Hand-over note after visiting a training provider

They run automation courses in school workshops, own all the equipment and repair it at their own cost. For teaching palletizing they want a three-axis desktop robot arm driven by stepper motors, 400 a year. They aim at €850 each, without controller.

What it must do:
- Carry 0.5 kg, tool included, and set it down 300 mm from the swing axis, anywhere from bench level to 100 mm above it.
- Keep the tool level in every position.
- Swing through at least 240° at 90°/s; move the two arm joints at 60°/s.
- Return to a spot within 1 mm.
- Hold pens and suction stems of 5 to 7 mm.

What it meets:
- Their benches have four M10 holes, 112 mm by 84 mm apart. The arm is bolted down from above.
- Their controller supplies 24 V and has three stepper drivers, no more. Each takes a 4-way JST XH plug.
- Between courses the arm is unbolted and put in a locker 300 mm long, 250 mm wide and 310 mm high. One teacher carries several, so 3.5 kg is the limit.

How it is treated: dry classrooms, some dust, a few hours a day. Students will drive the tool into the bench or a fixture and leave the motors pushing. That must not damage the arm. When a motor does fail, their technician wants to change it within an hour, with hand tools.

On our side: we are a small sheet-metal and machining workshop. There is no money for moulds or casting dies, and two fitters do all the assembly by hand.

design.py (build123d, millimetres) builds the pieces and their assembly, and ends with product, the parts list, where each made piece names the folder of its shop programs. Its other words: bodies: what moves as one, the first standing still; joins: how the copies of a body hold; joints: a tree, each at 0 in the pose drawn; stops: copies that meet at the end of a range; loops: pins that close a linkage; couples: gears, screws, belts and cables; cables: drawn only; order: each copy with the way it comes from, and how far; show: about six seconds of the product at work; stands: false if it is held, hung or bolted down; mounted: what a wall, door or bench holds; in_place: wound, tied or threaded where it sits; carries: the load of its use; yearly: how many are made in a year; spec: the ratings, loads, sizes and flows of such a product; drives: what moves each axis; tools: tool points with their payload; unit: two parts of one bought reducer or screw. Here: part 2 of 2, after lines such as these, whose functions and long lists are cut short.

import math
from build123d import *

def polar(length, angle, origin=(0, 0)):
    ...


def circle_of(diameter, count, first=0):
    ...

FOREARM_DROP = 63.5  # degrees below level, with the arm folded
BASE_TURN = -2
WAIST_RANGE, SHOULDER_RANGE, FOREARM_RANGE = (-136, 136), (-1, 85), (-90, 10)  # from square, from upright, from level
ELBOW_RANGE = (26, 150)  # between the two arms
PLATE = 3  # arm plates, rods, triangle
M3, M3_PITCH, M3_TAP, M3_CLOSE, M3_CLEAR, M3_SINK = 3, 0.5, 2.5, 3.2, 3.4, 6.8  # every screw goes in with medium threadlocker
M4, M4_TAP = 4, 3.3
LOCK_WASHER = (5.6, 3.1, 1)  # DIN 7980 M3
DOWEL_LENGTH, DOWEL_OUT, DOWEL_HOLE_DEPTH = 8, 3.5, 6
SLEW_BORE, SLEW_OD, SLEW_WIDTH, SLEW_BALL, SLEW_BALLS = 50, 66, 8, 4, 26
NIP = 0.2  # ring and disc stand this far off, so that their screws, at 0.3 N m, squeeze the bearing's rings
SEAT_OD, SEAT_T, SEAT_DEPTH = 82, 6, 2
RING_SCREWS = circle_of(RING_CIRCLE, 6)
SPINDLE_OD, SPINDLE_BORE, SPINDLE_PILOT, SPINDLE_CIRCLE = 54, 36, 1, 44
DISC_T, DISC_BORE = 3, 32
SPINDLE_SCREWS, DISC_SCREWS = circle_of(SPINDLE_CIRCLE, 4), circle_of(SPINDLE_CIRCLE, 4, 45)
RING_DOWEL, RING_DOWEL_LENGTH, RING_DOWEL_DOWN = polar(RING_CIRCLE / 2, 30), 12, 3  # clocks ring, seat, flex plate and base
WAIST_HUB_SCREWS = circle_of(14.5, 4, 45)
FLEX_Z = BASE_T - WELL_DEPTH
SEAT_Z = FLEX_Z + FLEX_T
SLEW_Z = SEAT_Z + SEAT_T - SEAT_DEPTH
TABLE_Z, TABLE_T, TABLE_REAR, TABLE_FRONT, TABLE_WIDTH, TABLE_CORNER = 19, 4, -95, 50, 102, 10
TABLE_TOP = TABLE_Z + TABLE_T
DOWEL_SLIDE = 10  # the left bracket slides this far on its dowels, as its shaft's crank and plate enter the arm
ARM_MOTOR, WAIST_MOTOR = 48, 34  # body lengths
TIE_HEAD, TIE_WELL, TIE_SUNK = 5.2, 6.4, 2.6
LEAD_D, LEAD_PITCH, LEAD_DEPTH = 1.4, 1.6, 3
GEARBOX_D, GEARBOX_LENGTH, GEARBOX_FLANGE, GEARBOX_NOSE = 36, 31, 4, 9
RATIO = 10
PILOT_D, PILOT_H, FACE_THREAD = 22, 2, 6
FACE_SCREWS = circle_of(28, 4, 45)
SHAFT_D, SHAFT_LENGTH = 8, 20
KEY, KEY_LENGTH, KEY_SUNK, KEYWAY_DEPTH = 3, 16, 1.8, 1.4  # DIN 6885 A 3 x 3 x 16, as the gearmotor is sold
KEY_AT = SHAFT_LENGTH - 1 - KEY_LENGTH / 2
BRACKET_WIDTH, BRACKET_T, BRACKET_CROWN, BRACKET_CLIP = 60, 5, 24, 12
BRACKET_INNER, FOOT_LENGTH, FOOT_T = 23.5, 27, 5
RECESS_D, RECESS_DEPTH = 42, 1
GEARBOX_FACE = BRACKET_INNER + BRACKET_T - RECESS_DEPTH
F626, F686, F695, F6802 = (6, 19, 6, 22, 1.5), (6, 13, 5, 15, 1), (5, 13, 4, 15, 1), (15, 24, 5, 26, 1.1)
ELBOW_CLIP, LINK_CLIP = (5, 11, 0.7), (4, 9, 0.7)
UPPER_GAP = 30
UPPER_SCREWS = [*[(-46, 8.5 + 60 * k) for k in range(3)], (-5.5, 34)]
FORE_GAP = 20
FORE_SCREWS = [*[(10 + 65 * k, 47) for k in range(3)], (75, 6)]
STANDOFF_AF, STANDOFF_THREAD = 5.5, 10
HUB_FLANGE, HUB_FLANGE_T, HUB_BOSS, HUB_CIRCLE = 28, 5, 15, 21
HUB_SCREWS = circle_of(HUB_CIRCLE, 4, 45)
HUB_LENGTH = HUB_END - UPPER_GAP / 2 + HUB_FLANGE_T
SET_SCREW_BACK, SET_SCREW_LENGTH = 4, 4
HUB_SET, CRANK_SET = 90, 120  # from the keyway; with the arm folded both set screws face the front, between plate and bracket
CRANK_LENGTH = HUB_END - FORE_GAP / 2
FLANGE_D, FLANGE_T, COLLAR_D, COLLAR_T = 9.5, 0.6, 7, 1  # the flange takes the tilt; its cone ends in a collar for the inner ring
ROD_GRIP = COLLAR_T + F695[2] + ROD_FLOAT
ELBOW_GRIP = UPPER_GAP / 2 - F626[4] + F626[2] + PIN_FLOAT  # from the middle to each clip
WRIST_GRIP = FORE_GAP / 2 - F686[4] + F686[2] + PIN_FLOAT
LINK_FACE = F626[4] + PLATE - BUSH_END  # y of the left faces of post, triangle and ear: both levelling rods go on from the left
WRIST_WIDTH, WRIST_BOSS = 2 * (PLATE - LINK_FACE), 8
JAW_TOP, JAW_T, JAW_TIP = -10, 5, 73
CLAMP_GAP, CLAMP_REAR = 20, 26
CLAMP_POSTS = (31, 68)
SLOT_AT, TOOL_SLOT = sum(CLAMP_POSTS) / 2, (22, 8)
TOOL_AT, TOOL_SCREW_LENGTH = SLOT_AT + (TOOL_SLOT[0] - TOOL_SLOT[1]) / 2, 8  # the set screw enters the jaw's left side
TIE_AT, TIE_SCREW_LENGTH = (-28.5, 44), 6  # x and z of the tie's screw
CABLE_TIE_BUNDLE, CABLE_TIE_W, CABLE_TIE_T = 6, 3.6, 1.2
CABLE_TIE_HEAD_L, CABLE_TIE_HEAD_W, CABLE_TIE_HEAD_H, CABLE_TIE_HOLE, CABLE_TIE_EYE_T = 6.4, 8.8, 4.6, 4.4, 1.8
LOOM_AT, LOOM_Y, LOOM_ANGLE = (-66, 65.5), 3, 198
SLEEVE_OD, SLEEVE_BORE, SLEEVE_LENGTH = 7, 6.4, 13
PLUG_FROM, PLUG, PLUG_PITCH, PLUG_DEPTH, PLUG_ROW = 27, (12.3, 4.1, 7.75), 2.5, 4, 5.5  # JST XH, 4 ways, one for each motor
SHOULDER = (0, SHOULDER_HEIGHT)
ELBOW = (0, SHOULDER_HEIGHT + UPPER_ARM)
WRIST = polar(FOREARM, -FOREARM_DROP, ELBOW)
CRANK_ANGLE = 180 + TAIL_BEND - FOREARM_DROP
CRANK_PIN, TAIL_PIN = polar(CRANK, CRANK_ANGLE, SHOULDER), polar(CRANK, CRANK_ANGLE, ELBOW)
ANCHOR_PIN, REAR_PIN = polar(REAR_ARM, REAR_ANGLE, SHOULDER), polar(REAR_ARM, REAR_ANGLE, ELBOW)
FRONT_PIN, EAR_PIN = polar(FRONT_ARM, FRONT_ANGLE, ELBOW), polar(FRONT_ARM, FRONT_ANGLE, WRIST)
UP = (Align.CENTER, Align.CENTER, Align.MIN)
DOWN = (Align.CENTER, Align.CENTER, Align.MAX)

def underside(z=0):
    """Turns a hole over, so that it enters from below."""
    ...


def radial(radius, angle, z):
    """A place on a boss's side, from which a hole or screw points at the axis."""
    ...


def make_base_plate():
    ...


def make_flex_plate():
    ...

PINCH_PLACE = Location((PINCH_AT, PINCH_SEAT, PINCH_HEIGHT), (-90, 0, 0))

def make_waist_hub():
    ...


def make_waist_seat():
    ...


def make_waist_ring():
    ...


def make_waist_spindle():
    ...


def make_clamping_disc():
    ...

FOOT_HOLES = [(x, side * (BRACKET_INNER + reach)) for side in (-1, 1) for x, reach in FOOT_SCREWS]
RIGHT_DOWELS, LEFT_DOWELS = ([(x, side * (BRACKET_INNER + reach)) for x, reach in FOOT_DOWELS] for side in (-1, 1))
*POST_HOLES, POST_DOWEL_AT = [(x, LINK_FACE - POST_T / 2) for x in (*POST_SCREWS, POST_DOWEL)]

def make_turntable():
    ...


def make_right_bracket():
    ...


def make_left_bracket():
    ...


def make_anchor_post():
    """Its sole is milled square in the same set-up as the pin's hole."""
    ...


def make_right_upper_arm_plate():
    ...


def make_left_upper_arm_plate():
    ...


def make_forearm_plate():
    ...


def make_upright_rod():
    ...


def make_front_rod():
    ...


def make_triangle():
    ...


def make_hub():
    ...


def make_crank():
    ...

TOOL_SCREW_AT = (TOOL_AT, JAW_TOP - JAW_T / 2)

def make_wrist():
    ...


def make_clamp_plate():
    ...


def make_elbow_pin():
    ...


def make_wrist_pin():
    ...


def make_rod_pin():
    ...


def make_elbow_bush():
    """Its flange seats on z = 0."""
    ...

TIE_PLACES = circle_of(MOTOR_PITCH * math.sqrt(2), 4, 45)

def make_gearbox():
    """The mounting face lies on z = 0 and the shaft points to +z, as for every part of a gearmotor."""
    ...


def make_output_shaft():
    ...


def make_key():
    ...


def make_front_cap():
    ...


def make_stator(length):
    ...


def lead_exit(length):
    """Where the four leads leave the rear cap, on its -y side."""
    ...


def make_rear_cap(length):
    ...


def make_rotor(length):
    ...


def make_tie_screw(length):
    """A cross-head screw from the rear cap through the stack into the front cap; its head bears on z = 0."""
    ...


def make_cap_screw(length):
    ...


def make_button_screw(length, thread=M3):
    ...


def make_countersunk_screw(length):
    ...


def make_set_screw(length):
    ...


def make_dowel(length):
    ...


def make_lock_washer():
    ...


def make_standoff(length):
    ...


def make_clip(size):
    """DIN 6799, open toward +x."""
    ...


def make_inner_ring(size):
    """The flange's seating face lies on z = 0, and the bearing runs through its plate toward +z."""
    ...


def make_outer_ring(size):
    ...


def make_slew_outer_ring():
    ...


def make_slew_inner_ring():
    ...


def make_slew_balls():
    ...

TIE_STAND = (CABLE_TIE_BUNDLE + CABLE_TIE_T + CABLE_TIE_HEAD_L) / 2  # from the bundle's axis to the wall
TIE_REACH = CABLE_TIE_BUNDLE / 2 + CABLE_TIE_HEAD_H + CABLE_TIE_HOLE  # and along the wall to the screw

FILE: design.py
def make_cable_tie_tie():
    r = CABLE_TIE_BUNDLE / 2
    with BuildPart() as tie:
        with Locations((-r - CABLE_TIE_T / 2, 0, -r - CABLE_TIE_HEAD_H / 2)):
            Box(CABLE_TIE_HEAD_L, CABLE_TIE_HEAD_W, CABLE_TIE_HEAD_H)
            fillet(tie.edges().filter_by(Axis.Z), CABLE_TIE_HEAD_L / 5)
            fillet(tie.faces().sort_by(Axis.Z)[0].edges(), CABLE_TIE_T / 3)
            Box(CABLE_TIE_T * 2, CABLE_TIE_W + 0.6, CABLE_TIE_HEAD_H, mode=Mode.SUBTRACT)  # the slot for the tail
            Box(CABLE_TIE_T, CABLE_TIE_W, CABLE_TIE_HEAD_H)  # the tail, cut flush
        with BuildSketch(Plane.XZ):  # the strap leaves the head sideways and comes back down into it
            Circle(r + CABLE_TIE_T)
            with Locations((-(r + CABLE_TIE_T) / 2, -(r + CABLE_TIE_T) / 2)):
                Rectangle(r + CABLE_TIE_T, r + CABLE_TIE_T)
            Circle(r, mode=Mode.SUBTRACT)
            with Locations((-r / 2, -r / 2)):
                Rectangle(r, r, mode=Mode.SUBTRACT)
        extrude(amount=CABLE_TIE_W / 2, both=True)
        if CABLE_TIE_HOLE:  # the screw eye below the head, its back flush with the head's side, so that the tail runs along the wall
            with BuildSketch(Plane((-r - CABLE_TIE_T / 2 - CABLE_TIE_HEAD_L / 2, 0, -r - CABLE_TIE_HEAD_H - CABLE_TIE_HOLE), (0, 1, 0), (1, 0, 0))):
                Circle(CABLE_TIE_HOLE)
                with Locations((0, CABLE_TIE_HOLE / 2 + 0.5)):
                    Rectangle(1.4 * CABLE_TIE_HOLE, CABLE_TIE_HOLE + 1)
                Circle(CABLE_TIE_HOLE / 2, mode=Mode.SUBTRACT)
            extrude(amount=CABLE_TIE_EYE_T)
    return tie.part


def make_loom_sleeve():
    with BuildPart() as sleeve:
        Cylinder(SLEEVE_OD / 2, SLEEVE_LENGTH, align=UP)
        Hole(SLEEVE_BORE / 2)
    return sleeve.part


PLUG_WAYS = [((way - 1.5) * PLUG_PITCH, 0) for way in range(4)]


def make_plug():
    """The leads enter at z = 0; the two ribs key it."""
    with BuildPart() as plug:
        Box(*PLUG, align=UP)
        with Locations(*[(side * 1.5 * PLUG_PITCH, PLUG[1] / 2) for side in (-1, 1)]):
            Box(1, 1.6, PLUG[2], align=UP)
        with Locations(*PLUG_WAYS):
            Box(LEAD_PITCH, LEAD_PITCH, PLUG_DEPTH, align=UP, mode=Mode.SUBTRACT)
            with Locations((0, 0, PLUG[2])):
                Box(0.8, 0.8, 2, align=DOWN, mode=Mode.SUBTRACT)
    return plug.part


# ---------------------------------------------------------------- places

def rightward(at, y, turn=0):
    """A place on a pivot (x, z) of the arm: the piece's z points to the robot's right, -y, and its x is turned up from the front."""
    return Pos(at[0], y, at[1]) * Rot(90, 0, 0) * Rot(0, 0, turn)


def leftward(at, y, turn=0):
    return rightward(at, y, turn) * Rot(180, 0, 0)


def both_sides(at, y, turn=0):
    """Two places that face outward, right then left."""
    return [rightward(at, -y, turn), leftward(at, y, turn)]


def on_upper_arm(at):
    return SHOULDER[0] + at[0], SHOULDER[1] + at[1]


def on_forearm(at):
    return polar(at[1], 90 - FOREARM_DROP, polar(at[0], -FOREARM_DROP, ELBOW))


def lift(z):
    return Pos(0, 0, z)


BASE_AT = Rot(0, 0, BASE_TURN)
ARM_MOTORS = [leftward(SHOULDER, -GEARBOX_FACE, 180), rightward(SHOULDER, GEARBOX_FACE)]  # shoulder, forearm; the leads leave downward
WAIST_MOTOR_AT = lift(TABLE_TOP) * Rot(0, 0, 90) * underside()
ARM_SHAFTS = [leftward(SHOULDER, -GEARBOX_FACE, -HUB_SET), rightward(SHOULDER, GEARBOX_FACE, CRANK_ANGLE)]
WAIST_SHAFT = BASE_AT * underside(TABLE_TOP)
KEY_PLACE = Pos(SHAFT_D / 2 - KEY_SUNK, 0, KEY_AT) * Rot(0, 90, 0)
HUB_AT = rightward(SHOULDER, HUB_FLANGE_T - UPPER_GAP / 2, -HUB_SET)
CRANK_AT = leftward(SHOULDER, FORE_GAP / 2, CRANK_ANGLE)
SET_SCREW_UP = SHAFT_D / 2 + SET_SCREW_LENGTH
CLIP_WAY = 160  # the rod clips are pushed on from behind, between the standoffs
ROD_PINS = [*[rightward(at, FORE_GAP / 2, CLIP_WAY + 180) for at in (CRANK_PIN, TAIL_PIN)],
            *[leftward(at, LINK_FACE, CLIP_WAY + 180) for at in (ANCHOR_PIN, REAR_PIN, FRONT_PIN, EAR_PIN)]]
ROD_BEARINGS = [pin * underside(COLLAR_T + PLATE) for pin in ROD_PINS]
ELBOW_BEARINGS = [*both_sides(ELBOW, UPPER_GAP / 2), leftward(ELBOW, LINK_FACE - PLATE)]
LINK_BEARINGS = both_sides(WRIST, FORE_GAP / 2)
WRIST_AT = rightward(WRIST, WRIST_WIDTH / 2)
CLAMP_Z = WRIST[1] + JAW_TOP
TIED = Pos(TIE_AT[0] - TIE_REACH, LINK_FACE + TIE_STAND, TIE_AT[1])
LOOM = Pos(LOOM_AT[0], LOOM_Y, LOOM_AT[1]) * Rot(0, 90 - LOOM_ANGLE, 0)
PLUGS = [LOOM * lift(SLEEVE_LENGTH) * Rot(0, -12, 0) * Pos(0, row * PLUG_ROW, PLUG_FROM - SLEEVE_LENGTH) for row in (-1, 0, 1)]  # shoulder, waist, forearm

if __name__ == "__main__":
    forearm_plate, upright_rod, rod_pin, bush = make_forearm_plate(), make_upright_rod(), make_rod_pin(), make_elbow_bush()
    gearbox, output_shaft, front_cap, key, washer = make_gearbox(), make_output_shaft(), make_front_cap(), make_key(), make_lock_washer()
    arm_stator, arm_rear_cap, arm_rotor, arm_tie = (make(ARM_MOTOR) for make in (make_stator, make_rear_cap, make_rotor, make_tie_screw))
    waist_stator, waist_rear_cap, waist_rotor, waist_tie = (make(WAIST_MOTOR) for make in (make_stator, make_rear_cap, make_rotor, make_tie_screw))
    inner, outer = ({size: make(size) for size in (F626, F686, F695, F6802)} for make in (make_inner_ring, make_outer_ring))
    clip = {size: make_clip(size) for size in (ELBOW_CLIP, LINK_CLIP)}
    standoff = {length: make_standoff(length) for length in (UPPER_GAP, FORE_GAP, CLAMP_GAP)}
    cap_8, cap_10, button_6, button_8, button_10 = make_cap_screw(8), make_cap_screw(10), make_button_screw(6), make_button_screw(8), make_button_screw(10)
    sunk_10, sunk_16, set_screw = make_countersunk_screw(10), make_countersunk_screw(16), make_set_screw(SET_SCREW_LENGTH)
    dowel, plug = make_dowel(DOWEL_LENGTH), make_plug()
    assembly = Compound(children=[
        BASE_AT * make_base_plate(),  # Base plate-1
        BASE_AT * lift(FLEX_Z) * make_flex_plate(),  # Flex plate-1
        BASE_AT * lift(SEAT_Z) * make_waist_hub(),  # Waist hub-1
        BASE_AT * lift(SEAT_Z) * PINCH_PLACE * cap_8,  # Pinch screw-1
        *[BASE_AT * Pos(*at) * underside(FLEX_Z) * button_6 for at in WAIST_HUB_SCREWS],  # Waist hub screw
        BASE_AT * lift(SEAT_Z) * make_waist_seat(),  # Waist seat-1
        BASE_AT * lift(SEAT_Z + SEAT_T + NIP) * make_waist_ring(),  # Waist ring-1
        BASE_AT * Pos(*RING_DOWEL, SEAT_Z - RING_DOWEL_DOWN) * make_dowel(RING_DOWEL_LENGTH),  # Ring dowel-1
        *[BASE_AT * Pos(*at) * underside() * sunk_16 for at in RING_SCREWS],  # Ring screw
        lift(SLEW_Z) * make_slew_outer_ring(),  # Waist bearing outer ring-1
        lift(SLEW_Z) * make_slew_balls(),  # Waist bearing balls-1
        lift(SLEW_Z) * make_slew_inner_ring(),  # Waist bearing inner ring-1
        lift(SLEW_Z + NIP) * make_waist_spindle(),  # Waist spindle-1
        lift(SLEW_Z - DISC_T) * make_clamping_disc(),  # Clamping disc-1
        *[Pos(*at) * underside(SLEW_Z - DISC_T) * sunk_10 for at in DISC_SCREWS],  # Countersunk screw
        lift(TABLE_Z) * make_turntable(),  # Turntable-1
        *[Pos(*at, TABLE_TOP) * sunk_10 for at in SPINDLE_SCREWS],  # Countersunk screw
        rightward((0, TABLE_TOP), LINK_FACE) * make_anchor_post(),  # Anchor post-1
        *[Pos(*at) * underside(TABLE_Z) * sunk_10 for at in POST_HOLES],  # Countersunk screw
        rightward(SHOULDER, -BRACKET_INNER) * make_right_bracket(),  # Right bracket-1
        leftward(SHOULDER, BRACKET_INNER, 180) * make_left_bracket(),  # Left bracket-1
        *[Pos(*at, TABLE_TOP - DOWEL_OUT) * dowel for at in (*RIGHT_DOWELS, *LEFT_DOWELS, POST_DOWEL_AT)],  # Dowel
        *[Pos(*at, TABLE_TOP + FOOT_T) * washer for at in FOOT_HOLES],  # Lock washer
        *[Pos(*at, TABLE_TOP + FOOT_T + LOCK_WASHER[2]) * cap_10 for at in FOOT_HOLES],  # Foot screw
        *[at * gearbox for at in ARM_MOTORS],  # Arm gearbox
        *[at * output_shaft for at in ARM_SHAFTS],  # Arm gearbox shaft
        *[at * front_cap for at in ARM_MOTORS],  # Arm motor front cap
        *[at * arm_stator for at in ARM_MOTORS],  # Arm motor stator
        *[at * arm_rear_cap for at in ARM_MOTORS],  # Arm motor rear cap
        *[at * arm_rotor for at in ARM_MOTORS],  # Arm motor rotor
        *[at * Pos(*tie) * underside(TIE_SUNK - GEARBOX_LENGTH - ARM_MOTOR) * arm_tie for at in ARM_MOTORS for tie in TIE_PLACES],  # Arm motor tie
        WAIST_MOTOR_AT * gearbox,  # Waist gearbox-1
        WAIST_SHAFT * output_shaft,  # Waist gearbox shaft-1
        WAIST_MOTOR_AT * front_cap,  # Waist motor front cap-1
        WAIST_MOTOR_AT * waist_stator,  # Waist motor stator-1
        WAIST_MOTOR_AT * waist_rear_cap,  # Waist motor rear cap-1
        WAIST_MOTOR_AT * waist_rotor,  # Waist motor rotor-1
        *[WAIST_MOTOR_AT * Pos(*tie) * underside(TIE_SUNK - GEARBOX_LENGTH - WAIST_MOTOR) * waist_tie for tie in TIE_PLACES],  # Waist motor tie
        *[at * KEY_PLACE * key for at in (WAIST_SHAFT, *ARM_SHAFTS)],  # Key
        *[WAIST_MOTOR_AT * Pos(*at, TABLE_T - SPINDLE_PILOT) * cap_8 for at in FACE_SCREWS],  # Gearbox screw
        *[motor * Pos(*at, BRACKET_T - RECESS_DEPTH) * cap_8 for motor in ARM_MOTORS for at in FACE_SCREWS],  # Gearbox screw
        HUB_AT * make_hub(),  # Hub-1
        CRANK_AT * make_crank(),  # Crank-1
        HUB_AT * radial(SET_SCREW_UP, HUB_SET, HUB_LENGTH - SET_SCREW_BACK) * set_screw,  # Set screw-1
        CRANK_AT * radial(SET_SCREW_UP, CRANK_SET, CRANK_LENGTH - SET_SCREW_BACK) * set_screw,  # Set screw-2
        rightward(SHOULDER, -UPPER_GAP / 2) * make_right_upper_arm_plate(),  # Right upper arm plate-1
        rightward(SHOULDER, UPPER_GAP / 2 + PLATE) * make_left_upper_arm_plate(),  # Left upper arm plate-1
        *[leftward(on_upper_arm(at), -UPPER_GAP / 2, 30) * standoff[UPPER_GAP] for at in UPPER_SCREWS],  # Upper arm standoff
        *[rightward(on_upper_arm(at), -UPPER_GAP / 2 - PLATE) * button_8 for at in HUB_SCREWS + UPPER_SCREWS],  # Button screw
        *[leftward(on_upper_arm(at), UPPER_GAP / 2 + PLATE) * button_8 for at in UPPER_SCREWS],  # Button screw
        leftward(SHOULDER, UPPER_GAP / 2) * outer[F6802],  # Shoulder bearing outer ring-1
        leftward(SHOULDER, UPPER_GAP / 2) * inner[F6802],  # Shoulder bearing inner ring-1
        *[at * outer[F626] for at in ELBOW_BEARINGS],  # Elbow bearing outer ring
        *[at * inner[F626] for at in ELBOW_BEARINGS],  # Elbow bearing inner ring
        rightward(ELBOW, 0) * make_elbow_pin(),  # Elbow pin-1
        *[at * clip[ELBOW_CLIP] for at in both_sides(ELBOW, ELBOW_GRIP, 120)],  # Elbow clip
        *[at * underside(PLATE) * bush for at in both_sides(ELBOW, FORE_GAP / 2)],  # Elbow bush
        *[rightward(ELBOW, y, -FOREARM_DROP) * forearm_plate for y in (-FORE_GAP / 2, FORE_GAP / 2 + PLATE)],  # Forearm plate
        *[leftward(on_forearm(at), -FORE_GAP / 2, 90 - FOREARM_DROP) * standoff[FORE_GAP] for at in FORE_SCREWS],  # Forearm standoff
        *[rightward(on_forearm(at), -FORE_GAP / 2 - PLATE) * button_8 for at in FORE_SCREWS],  # Button screw
        *[leftward(on_forearm(at), FORE_GAP / 2 + PLATE) * button_8 for at in FORE_SCREWS],  # Button screw
        *[at * outer[F686] for at in LINK_BEARINGS],  # Link bearing outer ring
        *[at * inner[F686] for at in LINK_BEARINGS],  # Link bearing inner ring
        rightward(ELBOW, LINK_FACE) * make_triangle(),  # Triangle-1
        rightward(CRANK_PIN, FORE_GAP / 2 - COLLAR_T, 90) * upright_rod,  # Upright rod-1
        leftward(ANCHOR_PIN, LINK_FACE + COLLAR_T, 90) * upright_rod,  # Upright rod-2
        leftward(FRONT_PIN, LINK_FACE + COLLAR_T, -FOREARM_DROP) * make_front_rod(),  # Front rod-1
        *[at * rod_pin for at in ROD_PINS],  # Rod pin
        *[at * outer[F695] for at in ROD_BEARINGS],  # Rod bearing outer ring
        *[at * inner[F695] for at in ROD_BEARINGS],  # Rod bearing inner ring
        *[at * lift(ROD_GRIP) * clip[LINK_CLIP] for at in ROD_PINS],  # Rod clip
        WRIST_AT * make_wrist(),  # Wrist-1
        WRIST_AT * Pos(*TOOL_SCREW_AT) * underside((WRIST_WIDTH - TOOL_SLOT[1]) / 2 - TOOL_SCREW_LENGTH) * make_set_screw(TOOL_SCREW_LENGTH),  # Tool screw-1
        rightward(WRIST, 0) * make_wrist_pin(),  # Wrist pin-1
        *[at * clip[LINK_CLIP] for at in both_sides(WRIST, WRIST_GRIP, -90)],  # Wrist clip
        *[Pos(WRIST[0] + x, 0, CLAMP_Z) * standoff[CLAMP_GAP] for x in CLAMP_POSTS],  # Clamp post
        Pos(WRIST[0], 0, CLAMP_Z + CLAMP_GAP) * make_clamp_plate(),  # Clamp plate-1
        *[Pos(WRIST[0] + x, 0) * underside(CLAMP_Z - JAW_T) * button_10 for x in CLAMP_POSTS],  # Clamp screw
        *[Pos(WRIST[0] + x, 0, CLAMP_Z + CLAMP_GAP + PLATE) * button_10 for x in CLAMP_POSTS],  # Clamp screw
        TIED * Rot(0, -90, 0) * Rot(0, 0, 90) * make_cable_tie_tie(),  # Cable tie-1
        leftward(TIE_AT, LINK_FACE + CABLE_TIE_EYE_T) * make_button_screw(TIE_SCREW_LENGTH, M4),  # Cable tie screw-1
        LOOM * make_loom_sleeve(),  # Loom sleeve-1
        *[at * plug for at in PLUGS],  # Motor plug
    ])


# ---------------------------------------------------------------- product

def copies(piece, *numbers):
    return [f"{piece}-{n}" for n in numbers]


def span(piece, first, last):
    return copies(piece, *range(first, last + 1))


def made(name, material="aluminium 6061-T6", finish="aluminium", **more):
    return {name: {"folder": name.lower().replace(" ", "_"), "material": material, "finish": finish, **more}}


def tapped(start, end):
    return {"male": False, "d": M3, "pitch": M3_PITCH, "from": list(start), "to": list(end)}


def gearmotor_pieces(use, name, stator_grams, rotor_grams):
    parts = {
        "gearbox": ("steel", "bright steel", 120), "gearbox shaft": ("steel", "ground steel", 70),
        "motor front cap": ("die-cast aluminium", "aluminium", 26), "motor rear cap": ("die-cast aluminium", "aluminium", 30),
        "motor stator": ("laminated steel", "black paint", stator_grams), "motor rotor": ("steel", "blackened steel", rotor_grams),
        "motor tie": ("steel", "zinc steel", 2),
    }
    pieces = {f"{use} {part}": {"bought": name, "material": material, "finish": finish, "grams": grams} for part, (material, finish, grams) in parts.items()}
    pieces[f"{use} gearbox"]["threads"] = [tapped((*at, 0), (*at, -FACE_THREAD)) for at in FACE_SCREWS]
    return pieces


def bearing_pieces(use, name, grams):
    return {f"{use} bearing {ring} ring": {"bought": f"flanged ball bearing {name}", "material": "bearing steel", "finish": "bright steel", "grams": round(share * grams, 2)}
            for ring, share in (("outer", 0.7), ("inner", 0.3))}


def standoff_piece(length, grams):
    return {"bought": f"hexagon standoff M3 x {length}, female-female, 5.5 across flats, brass", "material": "brass", "finish": "brass", "grams": grams,
            "threads": [tapped((0, 0, 0), (0, 0, STANDOFF_THREAD)), tapped((0, 0, length), (0, 0, length - STANDOFF_THREAD))]}


def motor_case(use, n):
    return [f"{use} {part}-{n}" for part in ("gearbox", "motor front cap", "motor stator", "motor rear cap")] + span(f"{use} motor tie", 4 * n - 3, 4 * n)


def gearmotor(use, n):
    return motor_case(use, n) + [f"{use} gearbox shaft-{n}", f"{use} motor rotor-{n}"]


def bearing(use, n):
    return [f"{use} bearing outer ring-{n}", f"{use} bearing inner ring-{n}"]


def rod_pivot(n):
    """What stays with the plate that carries rod pin n."""
    return [f"Rod pin-{n}", f"Rod bearing inner ring-{n}", f"Rod clip-{n}"]


def hinge(name, on, moves, at, axis=(0, 1, 0), **more):
    return {"name": name, "type": "hinge", "on": on, "moves": moves, "at": [at[0], 0, at[1]], "axis": list(axis), **more}


def put(names, way=None, travel=30):
    step = {"put": [names] if isinstance(names, str) else names}
    return {**step, "from": list(way), "travel": travel} if way else step


def group(name, *steps):
    return {"group": name, "steps": list(steps)}


def toward(angle):
    """A way in the arm's plane, turned up from the front."""
    x, z = polar(1, angle)
    return x, 0, z


def station(place, x, y, z, way=(0, 0, 1)):
    """A point of a lead and its heading there, both given in the coordinates of a place."""
    at = (place * Pos(x, y, z)).position
    return ["turntable", list(at), list((place * Pos(x, y, z) * Pos(*way)).position - at)]


def free(before, route, after):
    """The points of a lead between two stations, each headed along the way."""
    line = [Vector(*point) for point in (before[1], *route, after[1])]
    return [["turntable", list(b), list(((b - a).normalized() + (c - b).normalized()).normalized())] for a, b, c in zip(line, line[1:], line[2:])]


def leads(motor, length, routes, arch, plug):
    """A motor's four leads: out of its rear cap, each along its route, up through the tie, over the arch, through the wrap and into its plug."""
    cables = []
    for k, (colour, route) in enumerate(zip(LEAD_COLOURS, routes)):
        _, y, z = lead_exit(length)
        x, bundled = (k - 1.5) * LEAD_PITCH, sorted(LOOM_WAYS[4 * plug:4 * plug + 4])[k]
        start = [station(motor, x, y - out, z, (0, -1, 0)) for out in (0, LEAD_DEPTH)]
        tied = [station(TIED, *bundled, side * CABLE_TIE_W / 2) for side in (-1, 1)]
        end = [*[station(LOOM, *bundled, along) for along in (0, SLEEVE_LENGTH)], *[station(PLUGS[plug], *PLUG_WAYS[k], depth) for depth in (0, PLUG_DEPTH)]]
        over = [(a + bundled[0] * up[0], b + bundled[1], c + bundled[0] * up[1]) for (a, b, c), up in zip(arch, ((1, 0), (0, 1)))]
        cables.append({"d": LEAD_D, "finish": f"{colour} plastic", "through": start + free(start[-1], route, tied[0]) + tied + free(tied[-1], over, end[0]) + end})
    return cables


LEAD_COLOURS = ("yellow", "green", "blue", "red")  # A+, A-, B+, B-
LOOM_WAYS = sorted(circle_of(1.7, 3, 10) + circle_of(CABLE_TIE_BUNDLE - LEAD_D, 9), key=lambda at: at[1])
RIGHT_ROUTES = [
    [(-3, -92, 74.5), (-19, -75, 70.5), (-33, -50, 59.5), (-42, -30, 48.5), (-49, -15, 44), (-52, -7, 36), (-46.5, -1.5, 35)],
    [(-5, -93.5, 75), (-18, -73.5, 72), (-30, -52, 57.5), (-42, -30, 42), (-50, -17, 37), (-51.5, -7.5, 31.5), (-44, -1.5, 33.5)],
    [(-7, -93, 74.5), (-16, -77.5, 69), (-34, -48, 55.5), (-44, -30, 45), (-51, -16.5, 41), (-54, -7.5, 33.5), (-44, -1, 30.5)],
    [(-7, -95, 74.5), (-16, -76, 66.5), (-30, -52, 53), (-41, -33, 38), (-50, -17, 33), (-50.5, -7.5, 28.5), (-43.5, -0.5, 29)],
]
LEAD_STEPS = [k * LEAD_PITCH for k in range(4)]
LEFT_ROUTES = [[(step - 6, 92, 75), (step - 20, 66, 63 + step), (-30.5, 36, 44 + step), (-33, 21, 35 + step), (step - 43, 10, 32)] for step in LEAD_STEPS]
WAIST_ROUTES = [[(-29, step - 1, 76), (-28 - step, 3, 58), (-24.5 - step, 13.5, 37.5), (-35, 6, 27 + step)] for step in LEAD_STEPS]
LOW_ARCH, HIGH_ARCH = [(-45.5, 0, 54), (-57, 1.5, 63.5)], [(-40, 2, 62), (-50, 3, 71.5)]
ABOVE, BELOW, RIGHT, LEFT = (0, 0, 1), (0, 0, -1), (0, -1, 0), (0, 1, 0)
SWING_RANGE, LIFT_RANGE = [angle + BASE_TURN for angle in WAIST_RANGE], [angle + FOREARM_DROP for angle in FOREARM_RANGE]
SLEW = "thin section bearing 50 x 66 x 8, four-point, 5 kN"

product = {
    "name": "Three-axis desktop palletizing arm with geared steppers",
    "yearly": 400,
    "pieces": {
        **made("Base plate"), **made("Waist seat"), **made("Waist ring"), **made("Waist spindle"), **made("Clamping disc", "stainless steel 304", "stainless steel"),
        **made("Waist hub", "aluminium 7075-T6"), **made("Flex plate", "stainless spring steel 301", "stainless steel"),
        **made("Turntable"), **made("Right bracket"), **made("Left bracket"), **made("Anchor post"),
        **made("Hub", "stainless steel 303", "stainless steel"), **made("Crank", "aluminium 7075-T6"),
        **made("Right upper arm plate"), **made("Left upper arm plate"), **made("Forearm plate"),
        **made("Triangle"), **made("Upright rod"), **made("Front rod"), **made("Wrist"), **made("Clamp plate"),
        **made("Elbow pin", "stainless steel 420", "stainless steel"), **made("Wrist pin", "stainless steel 420", "stainless steel"),
        **made("Rod pin", "stainless steel 304", "stainless steel", set=True), **made("Elbow bush", "brass C360", "brass"),
        **gearmotor_pieces("Arm", "NEMA 17 stepper motor 42 x 48, 0.55 N m, 1.7 A, with planetary gearbox 36 mm, 10:1, keyed shaft 8", 215, 90),
        **gearmotor_pieces("Waist", "NEMA 17 stepper motor 42 x 34, 0.26 N m, 1.3 A, with planetary gearbox 36 mm, 10:1, keyed shaft 8", 112, 48),
        "Key": {"bought": "parallel key DIN6885 A 3 x 3 x 16, steel C45", "material": "steel C45", "finish": "bright steel", "grams": 1.1},
        "Waist bearing outer ring": {"bought": SLEW, "material": "bearing steel", "finish": "ground steel", "grams": 29.2},
        "Waist bearing inner ring": {"bought": SLEW, "material": "bearing steel", "finish": "ground steel", "grams": 25.4},
        "Waist bearing balls": {"bought": SLEW, "material": "steel balls in a brass cage", "finish": "brass", "grams": 7.8},
        **bearing_pieces("Shoulder", "F6802ZZ 15 x 24 x 5", 8), **bearing_pieces("Elbow", "F626ZZ 6 x 19 x 6", 9),
        **bearing_pieces("Link", "F686ZZ 6 x 13 x 5", 3), **bearing_pieces("Rod", "F695ZZ 5 x 13 x 4", 2.8),
        "Upper arm standoff": standoff_piece(UPPER_GAP, 5.7), "Forearm standoff": standoff_piece(FORE_GAP, 3.5), "Clamp post": standoff_piece(CLAMP_GAP, 3.5),
        "Dowel": {"bought": "ISO2338 3x8", "finish": "ground steel"},
        "Ring dowel": {"bought": "ISO2338 3x12", "finish": "ground steel"},
        "Elbow clip": {"bought": "DIN6799 5", "finish": "blackened steel"},
        "Wrist clip": {"bought": "DIN6799 4", "finish": "stainless steel"},
        "Rod clip": {"bought": "DIN6799 4", "finish": "blackened steel"},
        "Countersunk screw": {"bought": "ISO10642 M3x10", "finish": "stainless steel"},
        "Ring screw": {"bought": "ISO10642 M3x16", "finish": "stainless steel"},
        "Foot screw": {"bought": "ISO4762 M3x10", "finish": "stainless steel"},
        "Lock washer": {"bought": "lock washer DIN7980 M3, 3.1 x 5.6 x 1", "material": "stainless steel", "finish": "stainless steel", "grams": 0.11},
        "Gearbox screw": {"bought": "ISO4762 M3x8", "finish": "blackened steel"},
        "Button screw": {"bought": "ISO7380 M3x8", "finish": "stainless steel"},
        "Clamp screw": {"bought": "ISO7380 M3x10", "finish": "blackened steel"},
        "Pinch screw": {"bought": "ISO4762 M3x8", "finish": "blackened steel"},
        "Waist hub screw": {"bought": "ISO7380 M3x6", "finish": "stainless steel"},
        "Set screw": {"bought": "ISO4026 M3x4", "finish": "blackened steel"},
        "Tool screw": {"bought": "ISO4026 M3x8", "finish": "stainless steel"},
        "Cable tie": {"bought": "nylon cable tie 3.6 x 150 with an M4 screw eye, 180 N, closed on a bundle of 6", "material": "pa66", "finish": "natural white nylon", "grams": 0.81},
        "Cable tie screw": {"bought": "ISO7380 M4x6", "finish": "stainless steel"},
        # From the tie the loom hangs in a free loop of 0.6 m to the controller, which allows for the waist's swing;
        "Loom sleeve": {"bought": "clear spiral cable wrap 7 x 13", "material": "PVC", "finish": "clear", "grams": 0.1},
        "Motor plug": {"bought": "crimp plug JST XHP-4, 4 ways, 3 A, keyed", "material": "PA6", "finish": "white plastic", "grams": 0.4},
    },

    "bodies": {
        "base": ["Base plate-1"],
        # Wrap and plugs hang on the leads, and go with the turntable
        "turntable": ["Turntable-1", "Waist spindle-1", "Clamping disc-1", "Waist bearing inner ring-1", "Anchor post-1", "Right bracket-1", "Left bracket-1",
                      *span("Countersunk screw", 1, 10), *span("Lock washer", 1, 8), *span("Foot screw", 1, 8), *span("Gearbox screw", 1, 12), *span("Dowel", 1, 5),
                      *motor_case("Waist", 1), *motor_case("Arm", 1), *motor_case("Arm", 2), *rod_pivot(3),
                      "Cable tie-1", "Cable tie screw-1", "Loom sleeve-1", *span("Motor plug", 1, 3)],
        "upper arm": ["Right upper arm plate-1", "Left upper arm plate-1", "Hub-1", "Key-2", "Set screw-1", "Arm gearbox shaft-1", *span("Upper arm standoff", 1, 4),
                      *span("Button screw", 1, 12), "Shoulder bearing outer ring-1", *span("Elbow bearing outer ring", 1, 2)],
        "crank": ["Crank-1", "Key-3", "Set screw-2", "Arm gearbox shaft-2", "Shoulder bearing inner ring-1", *rod_pivot(1)],
        # Elbow and wrist pins are push fits between their shoulders and clips; they and their inner rings go with forearm and wrist
        "forearm": [*span("Forearm plate", 1, 2), *span("Forearm standoff", 1, 4), *span("Button screw", 13, 20), "Elbow pin-1", *span("Elbow clip", 1, 2),
                    *span("Elbow bush", 1, 2), *span("Elbow bearing inner ring", 1, 3),
                    *span("Link bearing outer ring", 1, 2), *rod_pivot(2)],
        "wrist": ["Wrist-1", "Wrist pin-1", *span("Wrist clip", 1, 2), *span("Link bearing inner ring", 1, 2),
                  "Clamp plate-1", *span("Clamp post", 1, 2), *span("Clamp screw", 1, 4), "Tool screw-1", *rod_pivot(6)],
        "triangle": ["Triangle-1", "Elbow bearing outer ring-3", *rod_pivot(4), *rod_pivot(5)],
        "drive rod": ["Upright rod-1", *span("Rod bearing outer ring", 1, 2)],
        "rear rod": ["Upright rod-2", *span("Rod bearing outer ring", 3, 4)],
        "front rod": ["Front rod-1", *span("Rod bearing outer ring", 5, 6)],
        "waist rotor": ["Waist motor rotor-1"], "shoulder rotor": ["Arm motor rotor-1"], "forearm rotor": ["Arm motor rotor-2"],
    },
    "joins": [
        *[[f"Rod pin-{n}", host, "stake"] for n, host in enumerate(("Crank-1", "Forearm plate-2", "Anchor post-1", "Triangle-1", "Triangle-1", "Wrist-1"), 1)],
        *[[f"Rod bearing outer ring-{n}", host, "press"] for n, host in enumerate(("Upright rod-1",) * 2 + ("Upright rod-2",) * 2 + ("Front rod-1",) * 2, 1)],
        *[[f"Link bearing outer ring-{n}", host, "press"] for n, host in enumerate(("Forearm plate-1", "Forearm plate-2"), 1)],
        ["Elbow bearing outer ring-1", "Right upper arm plate-1", "press"], ["Elbow bearing outer ring-2", "Left upper arm plate-1", "press"],
        ["Elbow bearing outer ring-3", "Triangle-1", "press"], ["Shoulder bearing outer ring-1", "Left upper arm plate-1", "press"],
        *[[f"Elbow bush-{n}", f"Forearm plate-{n}", "press"] for n in (1, 2)],
        *[[f"Dowel-{n}", host, "press"] for n, host in enumerate(("Right bracket-1",) * 2 + ("Left bracket-1",) * 2 + ("Anchor post-1",), 1)],
        ["Ring dowel-1", "Waist seat-1", "press"], ["Waist hub-1", "Waist gearbox shaft-1", "clamp"],
    ],
    "joints": [
        hinge("waist", "base", "turntable", (0, SLEW_Z + SLEW_WIDTH / 2), ABOVE, range=SWING_RANGE),
        hinge("shoulder", "turntable", "upper arm", SHOULDER, range=SHOULDER_RANGE, after={"forearm lift": ELBOW_RANGE[1] - SHOULDER_RANGE[1] - 90 + FOREARM_DROP}),
        hinge("forearm lift", "turntable", "crank", SHOULDER, RIGHT, range=LIFT_RANGE, after={"shoulder": ELBOW_RANGE[0] - FOREARM_RANGE[0] - 90}),
        # The next six swing only as far as the three parallelograms take them, and are given no range
        hinge("elbow", "upper arm", "forearm", ELBOW, RIGHT),
        hinge("wrist", "forearm", "wrist", WRIST),
        hinge("triangle", "forearm", "triangle", ELBOW),
        hinge("crank pin", "crank", "drive rod", CRANK_PIN),
        hinge("anchor pin", "turntable", "rear rod", ANCHOR_PIN),
        hinge("front pin", "triangle", "front rod", FRONT_PIN),
        hinge("waist rotor", "turntable", "waist rotor", (0, TABLE_TOP + GEARBOX_LENGTH), ABOVE),
        hinge("shoulder rotor", "turntable", "shoulder rotor", SHOULDER),
        hinge("forearm rotor", "turntable", "forearm rotor", SHOULDER, RIGHT),
    ],
    # The steppers are homed on these stops, slowly and at reduced current: the waist on the seat's lug, then the forearm folded on the peg
    # and the shoulder back on the post's ledge. The controller works just inside them.
    "stops": [
        *[{"joint": "waist", "at": at, "between": ["Clamping disc-1", "Waist seat-1"]} for at in SWING_RANGE],
        {"joint": "shoulder", "at": SHOULDER_RANGE[0], "between": ["Upper arm standoff-1", "Anchor post-1"]},
        {"joint": "shoulder", "at": SHOULDER_RANGE[1], "between": ["Left upper arm plate-1", "Crank-1"]},
        {"joint": "forearm lift", "at": LIFT_RANGE[0], "between": ["Crank-1", "Left upper arm plate-1"]},
    ],
    "loops": [{"between": pair, "at": [at[0], 0, at[1]], "axis": [0, 1, 0]}
              for pair, at in ((["drive rod", "forearm"], TAIL_PIN), (["rear rod", "triangle"], REAR_PIN), (["front rod", "wrist"], EAR_PIN))],
    "couples": [
        {"follows": "waist rotor", "drive": "waist", "ratio": -RATIO, "between": ["Waist motor rotor-1", "Waist gearbox shaft-1"], "unit": True},
        {"follows": "shoulder rotor", "drive": "shoulder", "ratio": RATIO, "between": ["Arm motor rotor-1", "Arm gearbox shaft-1"], "unit": True},
        {"follows": "forearm rotor", "drive": "forearm lift", "ratio": RATIO, "between": ["Arm motor rotor-2", "Arm gearbox shaft-2"], "unit": True},
    ],
    # Peak: the motor's holding torque through 10:1 at 90 %, with shoulder and forearm limited to 60 % of their current. Rated: half of that.
    # With 0.5 kg in the clamp the shoulder carries 1.2 N m at most and the forearm drive 1.0: the parallelogram keeps the forearm's moment off the shoulder.
    "drives": [
        {"joint": "waist", "by": ["Waist motor stator-1", "Waist motor rotor-1"], "rated": 1.15, "peak": 2.3, "speed": 90},
        {"joint": "shoulder", "by": ["Arm motor stator-1", "Arm motor rotor-1"], "rated": 1.5, "peak": 3, "speed": 60},
        {"joint": "forearm lift", "by": ["Arm motor stator-2", "Arm motor rotor-2"], "rated": 1.5, "peak": 3, "speed": 60},
    ],
    "tools": [{"on": "Wrist-1", "at": [WRIST[0] + TOOL_AT, 0, CLAMP_Z - JAW_T], "payload_kg": 0.5}],
    # One rail: 24 V, 5 A, from the outside controller, whose latching stop button cuts it ahead of three chopper drivers.
    # There is no brake. The controller's relay, which drops with the rail, must short both phases of the shoulder and forearm motors:
    # they then resist with up to 1.8 N m at the joint, and the loaded arm sinks at about 20 degrees a second to the bench or its stops.
    # Plug 1: shoulder motor, limited to 1.0 A a phase. Plug 2: waist motor, 1.3 A. Plug 3: forearm motor, limited to 1.0 A. Each goes to its own driver.
    # The leads are AWG 24 and the contacts bear 3 A. The steppers run open loop: there is no encoder, sensor or fan.
    "cables": [*leads(ARM_MOTORS[0], ARM_MOTOR, RIGHT_ROUTES, LOW_ARCH, 0), *leads(WAIST_MOTOR_AT, WAIST_MOTOR, WAIST_ROUTES, HIGH_ARCH, 1),
               *leads(ARM_MOTORS[1], ARM_MOTOR, LEFT_ROUTES, HIGH_ARCH, 2)],
    "carries": [{"on": ["Wrist-1"], "newtons": 5}],
    "stands": False,
    "mounted": ["Base plate-1"],
    "order": [
        put("Base plate-1"),
        # The waist is built upside down on the turntable, each piece in the open; flex plate and hub then keep it together.
        group("waist",
              put("Turntable-1"), put("Waist spindle-1", BELOW), put(span("Countersunk screw", 5, 8), ABOVE),
              group("post", put("Anchor post-1"), put("Rod pin-3", LEFT), put("Dowel-5", BELOW), put("Cable tie-1", LEFT), put("Cable tie screw-1", LEFT)),
              put("@post", ABOVE), put(span("Countersunk screw", 9, 10), BELOW),
              group("waist drive",
                    put(gearmotor("Waist", 1)), put("Key-1", (*polar(1, BASE_TURN), 0)), put("Waist hub-1", BELOW), put("Pinch screw-1", (*polar(1, BASE_TURN + 90), 0))),
              put("@waist drive", ABOVE), put(span("Gearbox screw", 1, 4), BELOW),
              group("waist housing", put("Waist ring-1"), put([*bearing("Waist", 1), "Waist bearing balls-1"], BELOW)), put("@waist housing", BELOW),
              put("Clamping disc-1", BELOW), put(span("Countersunk screw", 1, 4), BELOW),
              group("seat", put("Waist seat-1"), put("Ring dowel-1", ABOVE)), put("@seat", BELOW),
              put("Flex plate-1", BELOW), put(span("Waist hub screw", 1, 4), BELOW)),
        put("@waist", ABOVE), put(span("Ring screw", 1, 6), BELOW),
        group("right side",
              put("Right bracket-1"), put(span("Dowel", 1, 2), BELOW),
              group("shoulder drive", put(gearmotor("Arm", 1)), put("Key-2", toward(-HUB_SET))), put("@shoulder drive", RIGHT), put(span("Gearbox screw", 5, 8), LEFT),
              group("right plate",
                    put("Right upper arm plate-1"), put(bearing("Elbow", 1), LEFT), put("Hub-1", LEFT),
                    put(span("Upper arm standoff", 1, 4), LEFT), put(span("Button screw", 1, 8), RIGHT)),
              put("@right plate", LEFT), put("Set screw-1", toward(0))),
        put("@right side", ABOVE, 120), put(span("Lock washer", 1, 4), ABOVE), put(span("Foot screw", 1, 4), ABOVE),
        # The forearm is built lying on its right plate: both pins stand on their shoulders, and each link drops over them in turn.
        group("forearm",
              put("Forearm plate-1"), put(bearing("Link", 1), LEFT), put("Elbow bush-1", RIGHT), put(span("Forearm standoff", 1, 4), LEFT), put(span("Button screw", 13, 16), RIGHT),
              group("triangle", put("Triangle-1"), put(span("Rod pin", 4, 5), LEFT), put(bearing("Elbow", 3), RIGHT), put("Elbow pin-1", LEFT)),
              put("@triangle", LEFT), put("Wrist pin-1", LEFT),
              group("wrist", put("Wrist-1"), put("Rod pin-6", LEFT), put("Tool screw-1", LEFT), put(span("Clamp post", 1, 2), ABOVE), put(span("Clamp screw", 1, 2), BELOW),
                    put("Clamp plate-1", ABOVE), put(span("Clamp screw", 3, 4), ABOVE)),
              put("@wrist", LEFT),
              group("front rod", put("Front rod-1"), put(bearing("Rod", 5), LEFT), put(bearing("Rod", 6), LEFT)),
              put("@front rod", LEFT), put(span("Rod clip", 5, 6), toward(CLIP_WAY)),
              group("left forearm plate",
                    put("Forearm plate-2"), put("Rod pin-2", RIGHT), put(bearing("Link", 2), RIGHT), put("Elbow bush-2", LEFT),
                    group("drive rod", put("Upright rod-1"), put(bearing("Rod", 1), RIGHT), put(bearing("Rod", 2), RIGHT)),
                    put("@drive rod", RIGHT), put("Rod clip-2", toward(CLIP_WAY))),
              put("@left forearm plate", LEFT), put(span("Button screw", 17, 20), LEFT), put(span("Wrist clip", 1, 2), ABOVE)),
        put("@forearm", LEFT, 60), put("Elbow clip-1", toward(-60)),
        group("rear rod", put("Upright rod-2"), put(bearing("Rod", 3), LEFT), put(bearing("Rod", 4), LEFT)),
        put("@rear rod", LEFT), put(span("Rod clip", 3, 4), toward(CLIP_WAY)),
        # Crank and left plate come fast on their shaft. The bracket slides in on its dowels: first the elbow pin enters its bearing,
        # then the crank's pin the drive rod, which hangs plumb in its place.
        group("left side",
              put("Left bracket-1"), put(span("Dowel", 3, 4), BELOW),
              group("forearm drive", put(gearmotor("Arm", 2)), put("Key-3", toward(CRANK_ANGLE))), put("@forearm drive", LEFT), put(span("Gearbox screw", 9, 12), RIGHT),
              group("left plate",
                    put("Left upper arm plate-1"), put(bearing("Elbow", 2), RIGHT), put(bearing("Shoulder", 1), RIGHT),
                    group("crank", put("Crank-1"), put("Rod pin-1", RIGHT)), put("@crank", RIGHT)),
              put("@left plate", RIGHT), put("Set screw-2", toward(CRANK_ANGLE - CRANK_SET))),
        {"put": ["@left side"], "path": [[0, DOWEL_SLIDE, 0], [0, 0, DOWEL_OUT + 1], [0, 50, 0]]},
        put(span("Button screw", 9, 12), LEFT), put("Elbow clip-2", toward(-60)), put("Rod clip-1", toward(CLIP_WAY)),
        put(span("Lock washer", 5, 8), ABOVE), put(span("Foot screw", 5, 8), ABOVE),
        # The plugs come crimped on the motors' leads. The tie is drawn shut round the twelve, and the wrap wound on.
        put(span("Motor plug", 1, 3), toward(LOOM_ANGLE)), {"put": ["Loom sleeve-1"], "in_place": "wound"},
    ],
    "show": [
        {"move": {"waist": -60, "shoulder": 30, "forearm lift": 30}, "seconds": 1},
        {"move": {"shoulder": 55, "forearm lift": 10}, "seconds": 0.7},
        {"move": {"shoulder": 15, "forearm lift": 65}, "seconds": 1},
        {"move": {"waist": 75}, "seconds": 1.5},
        {"move": {"shoulder": 70, "forearm lift": 25}, "seconds": 1},
        {"move": {"waist": 0, "shoulder": 0, "forearm lift": 0}, "seconds": 1.3},
    ],
    "spec": {
        "grams": 3000,
        "volts": 24,
        "loads": [{"joint": "waist", "newton_metres": 2.3}, {"joint": "shoulder", "newton_metres": 3}, {"joint": "forearm lift", "newton_metres": 3}],
    },
}
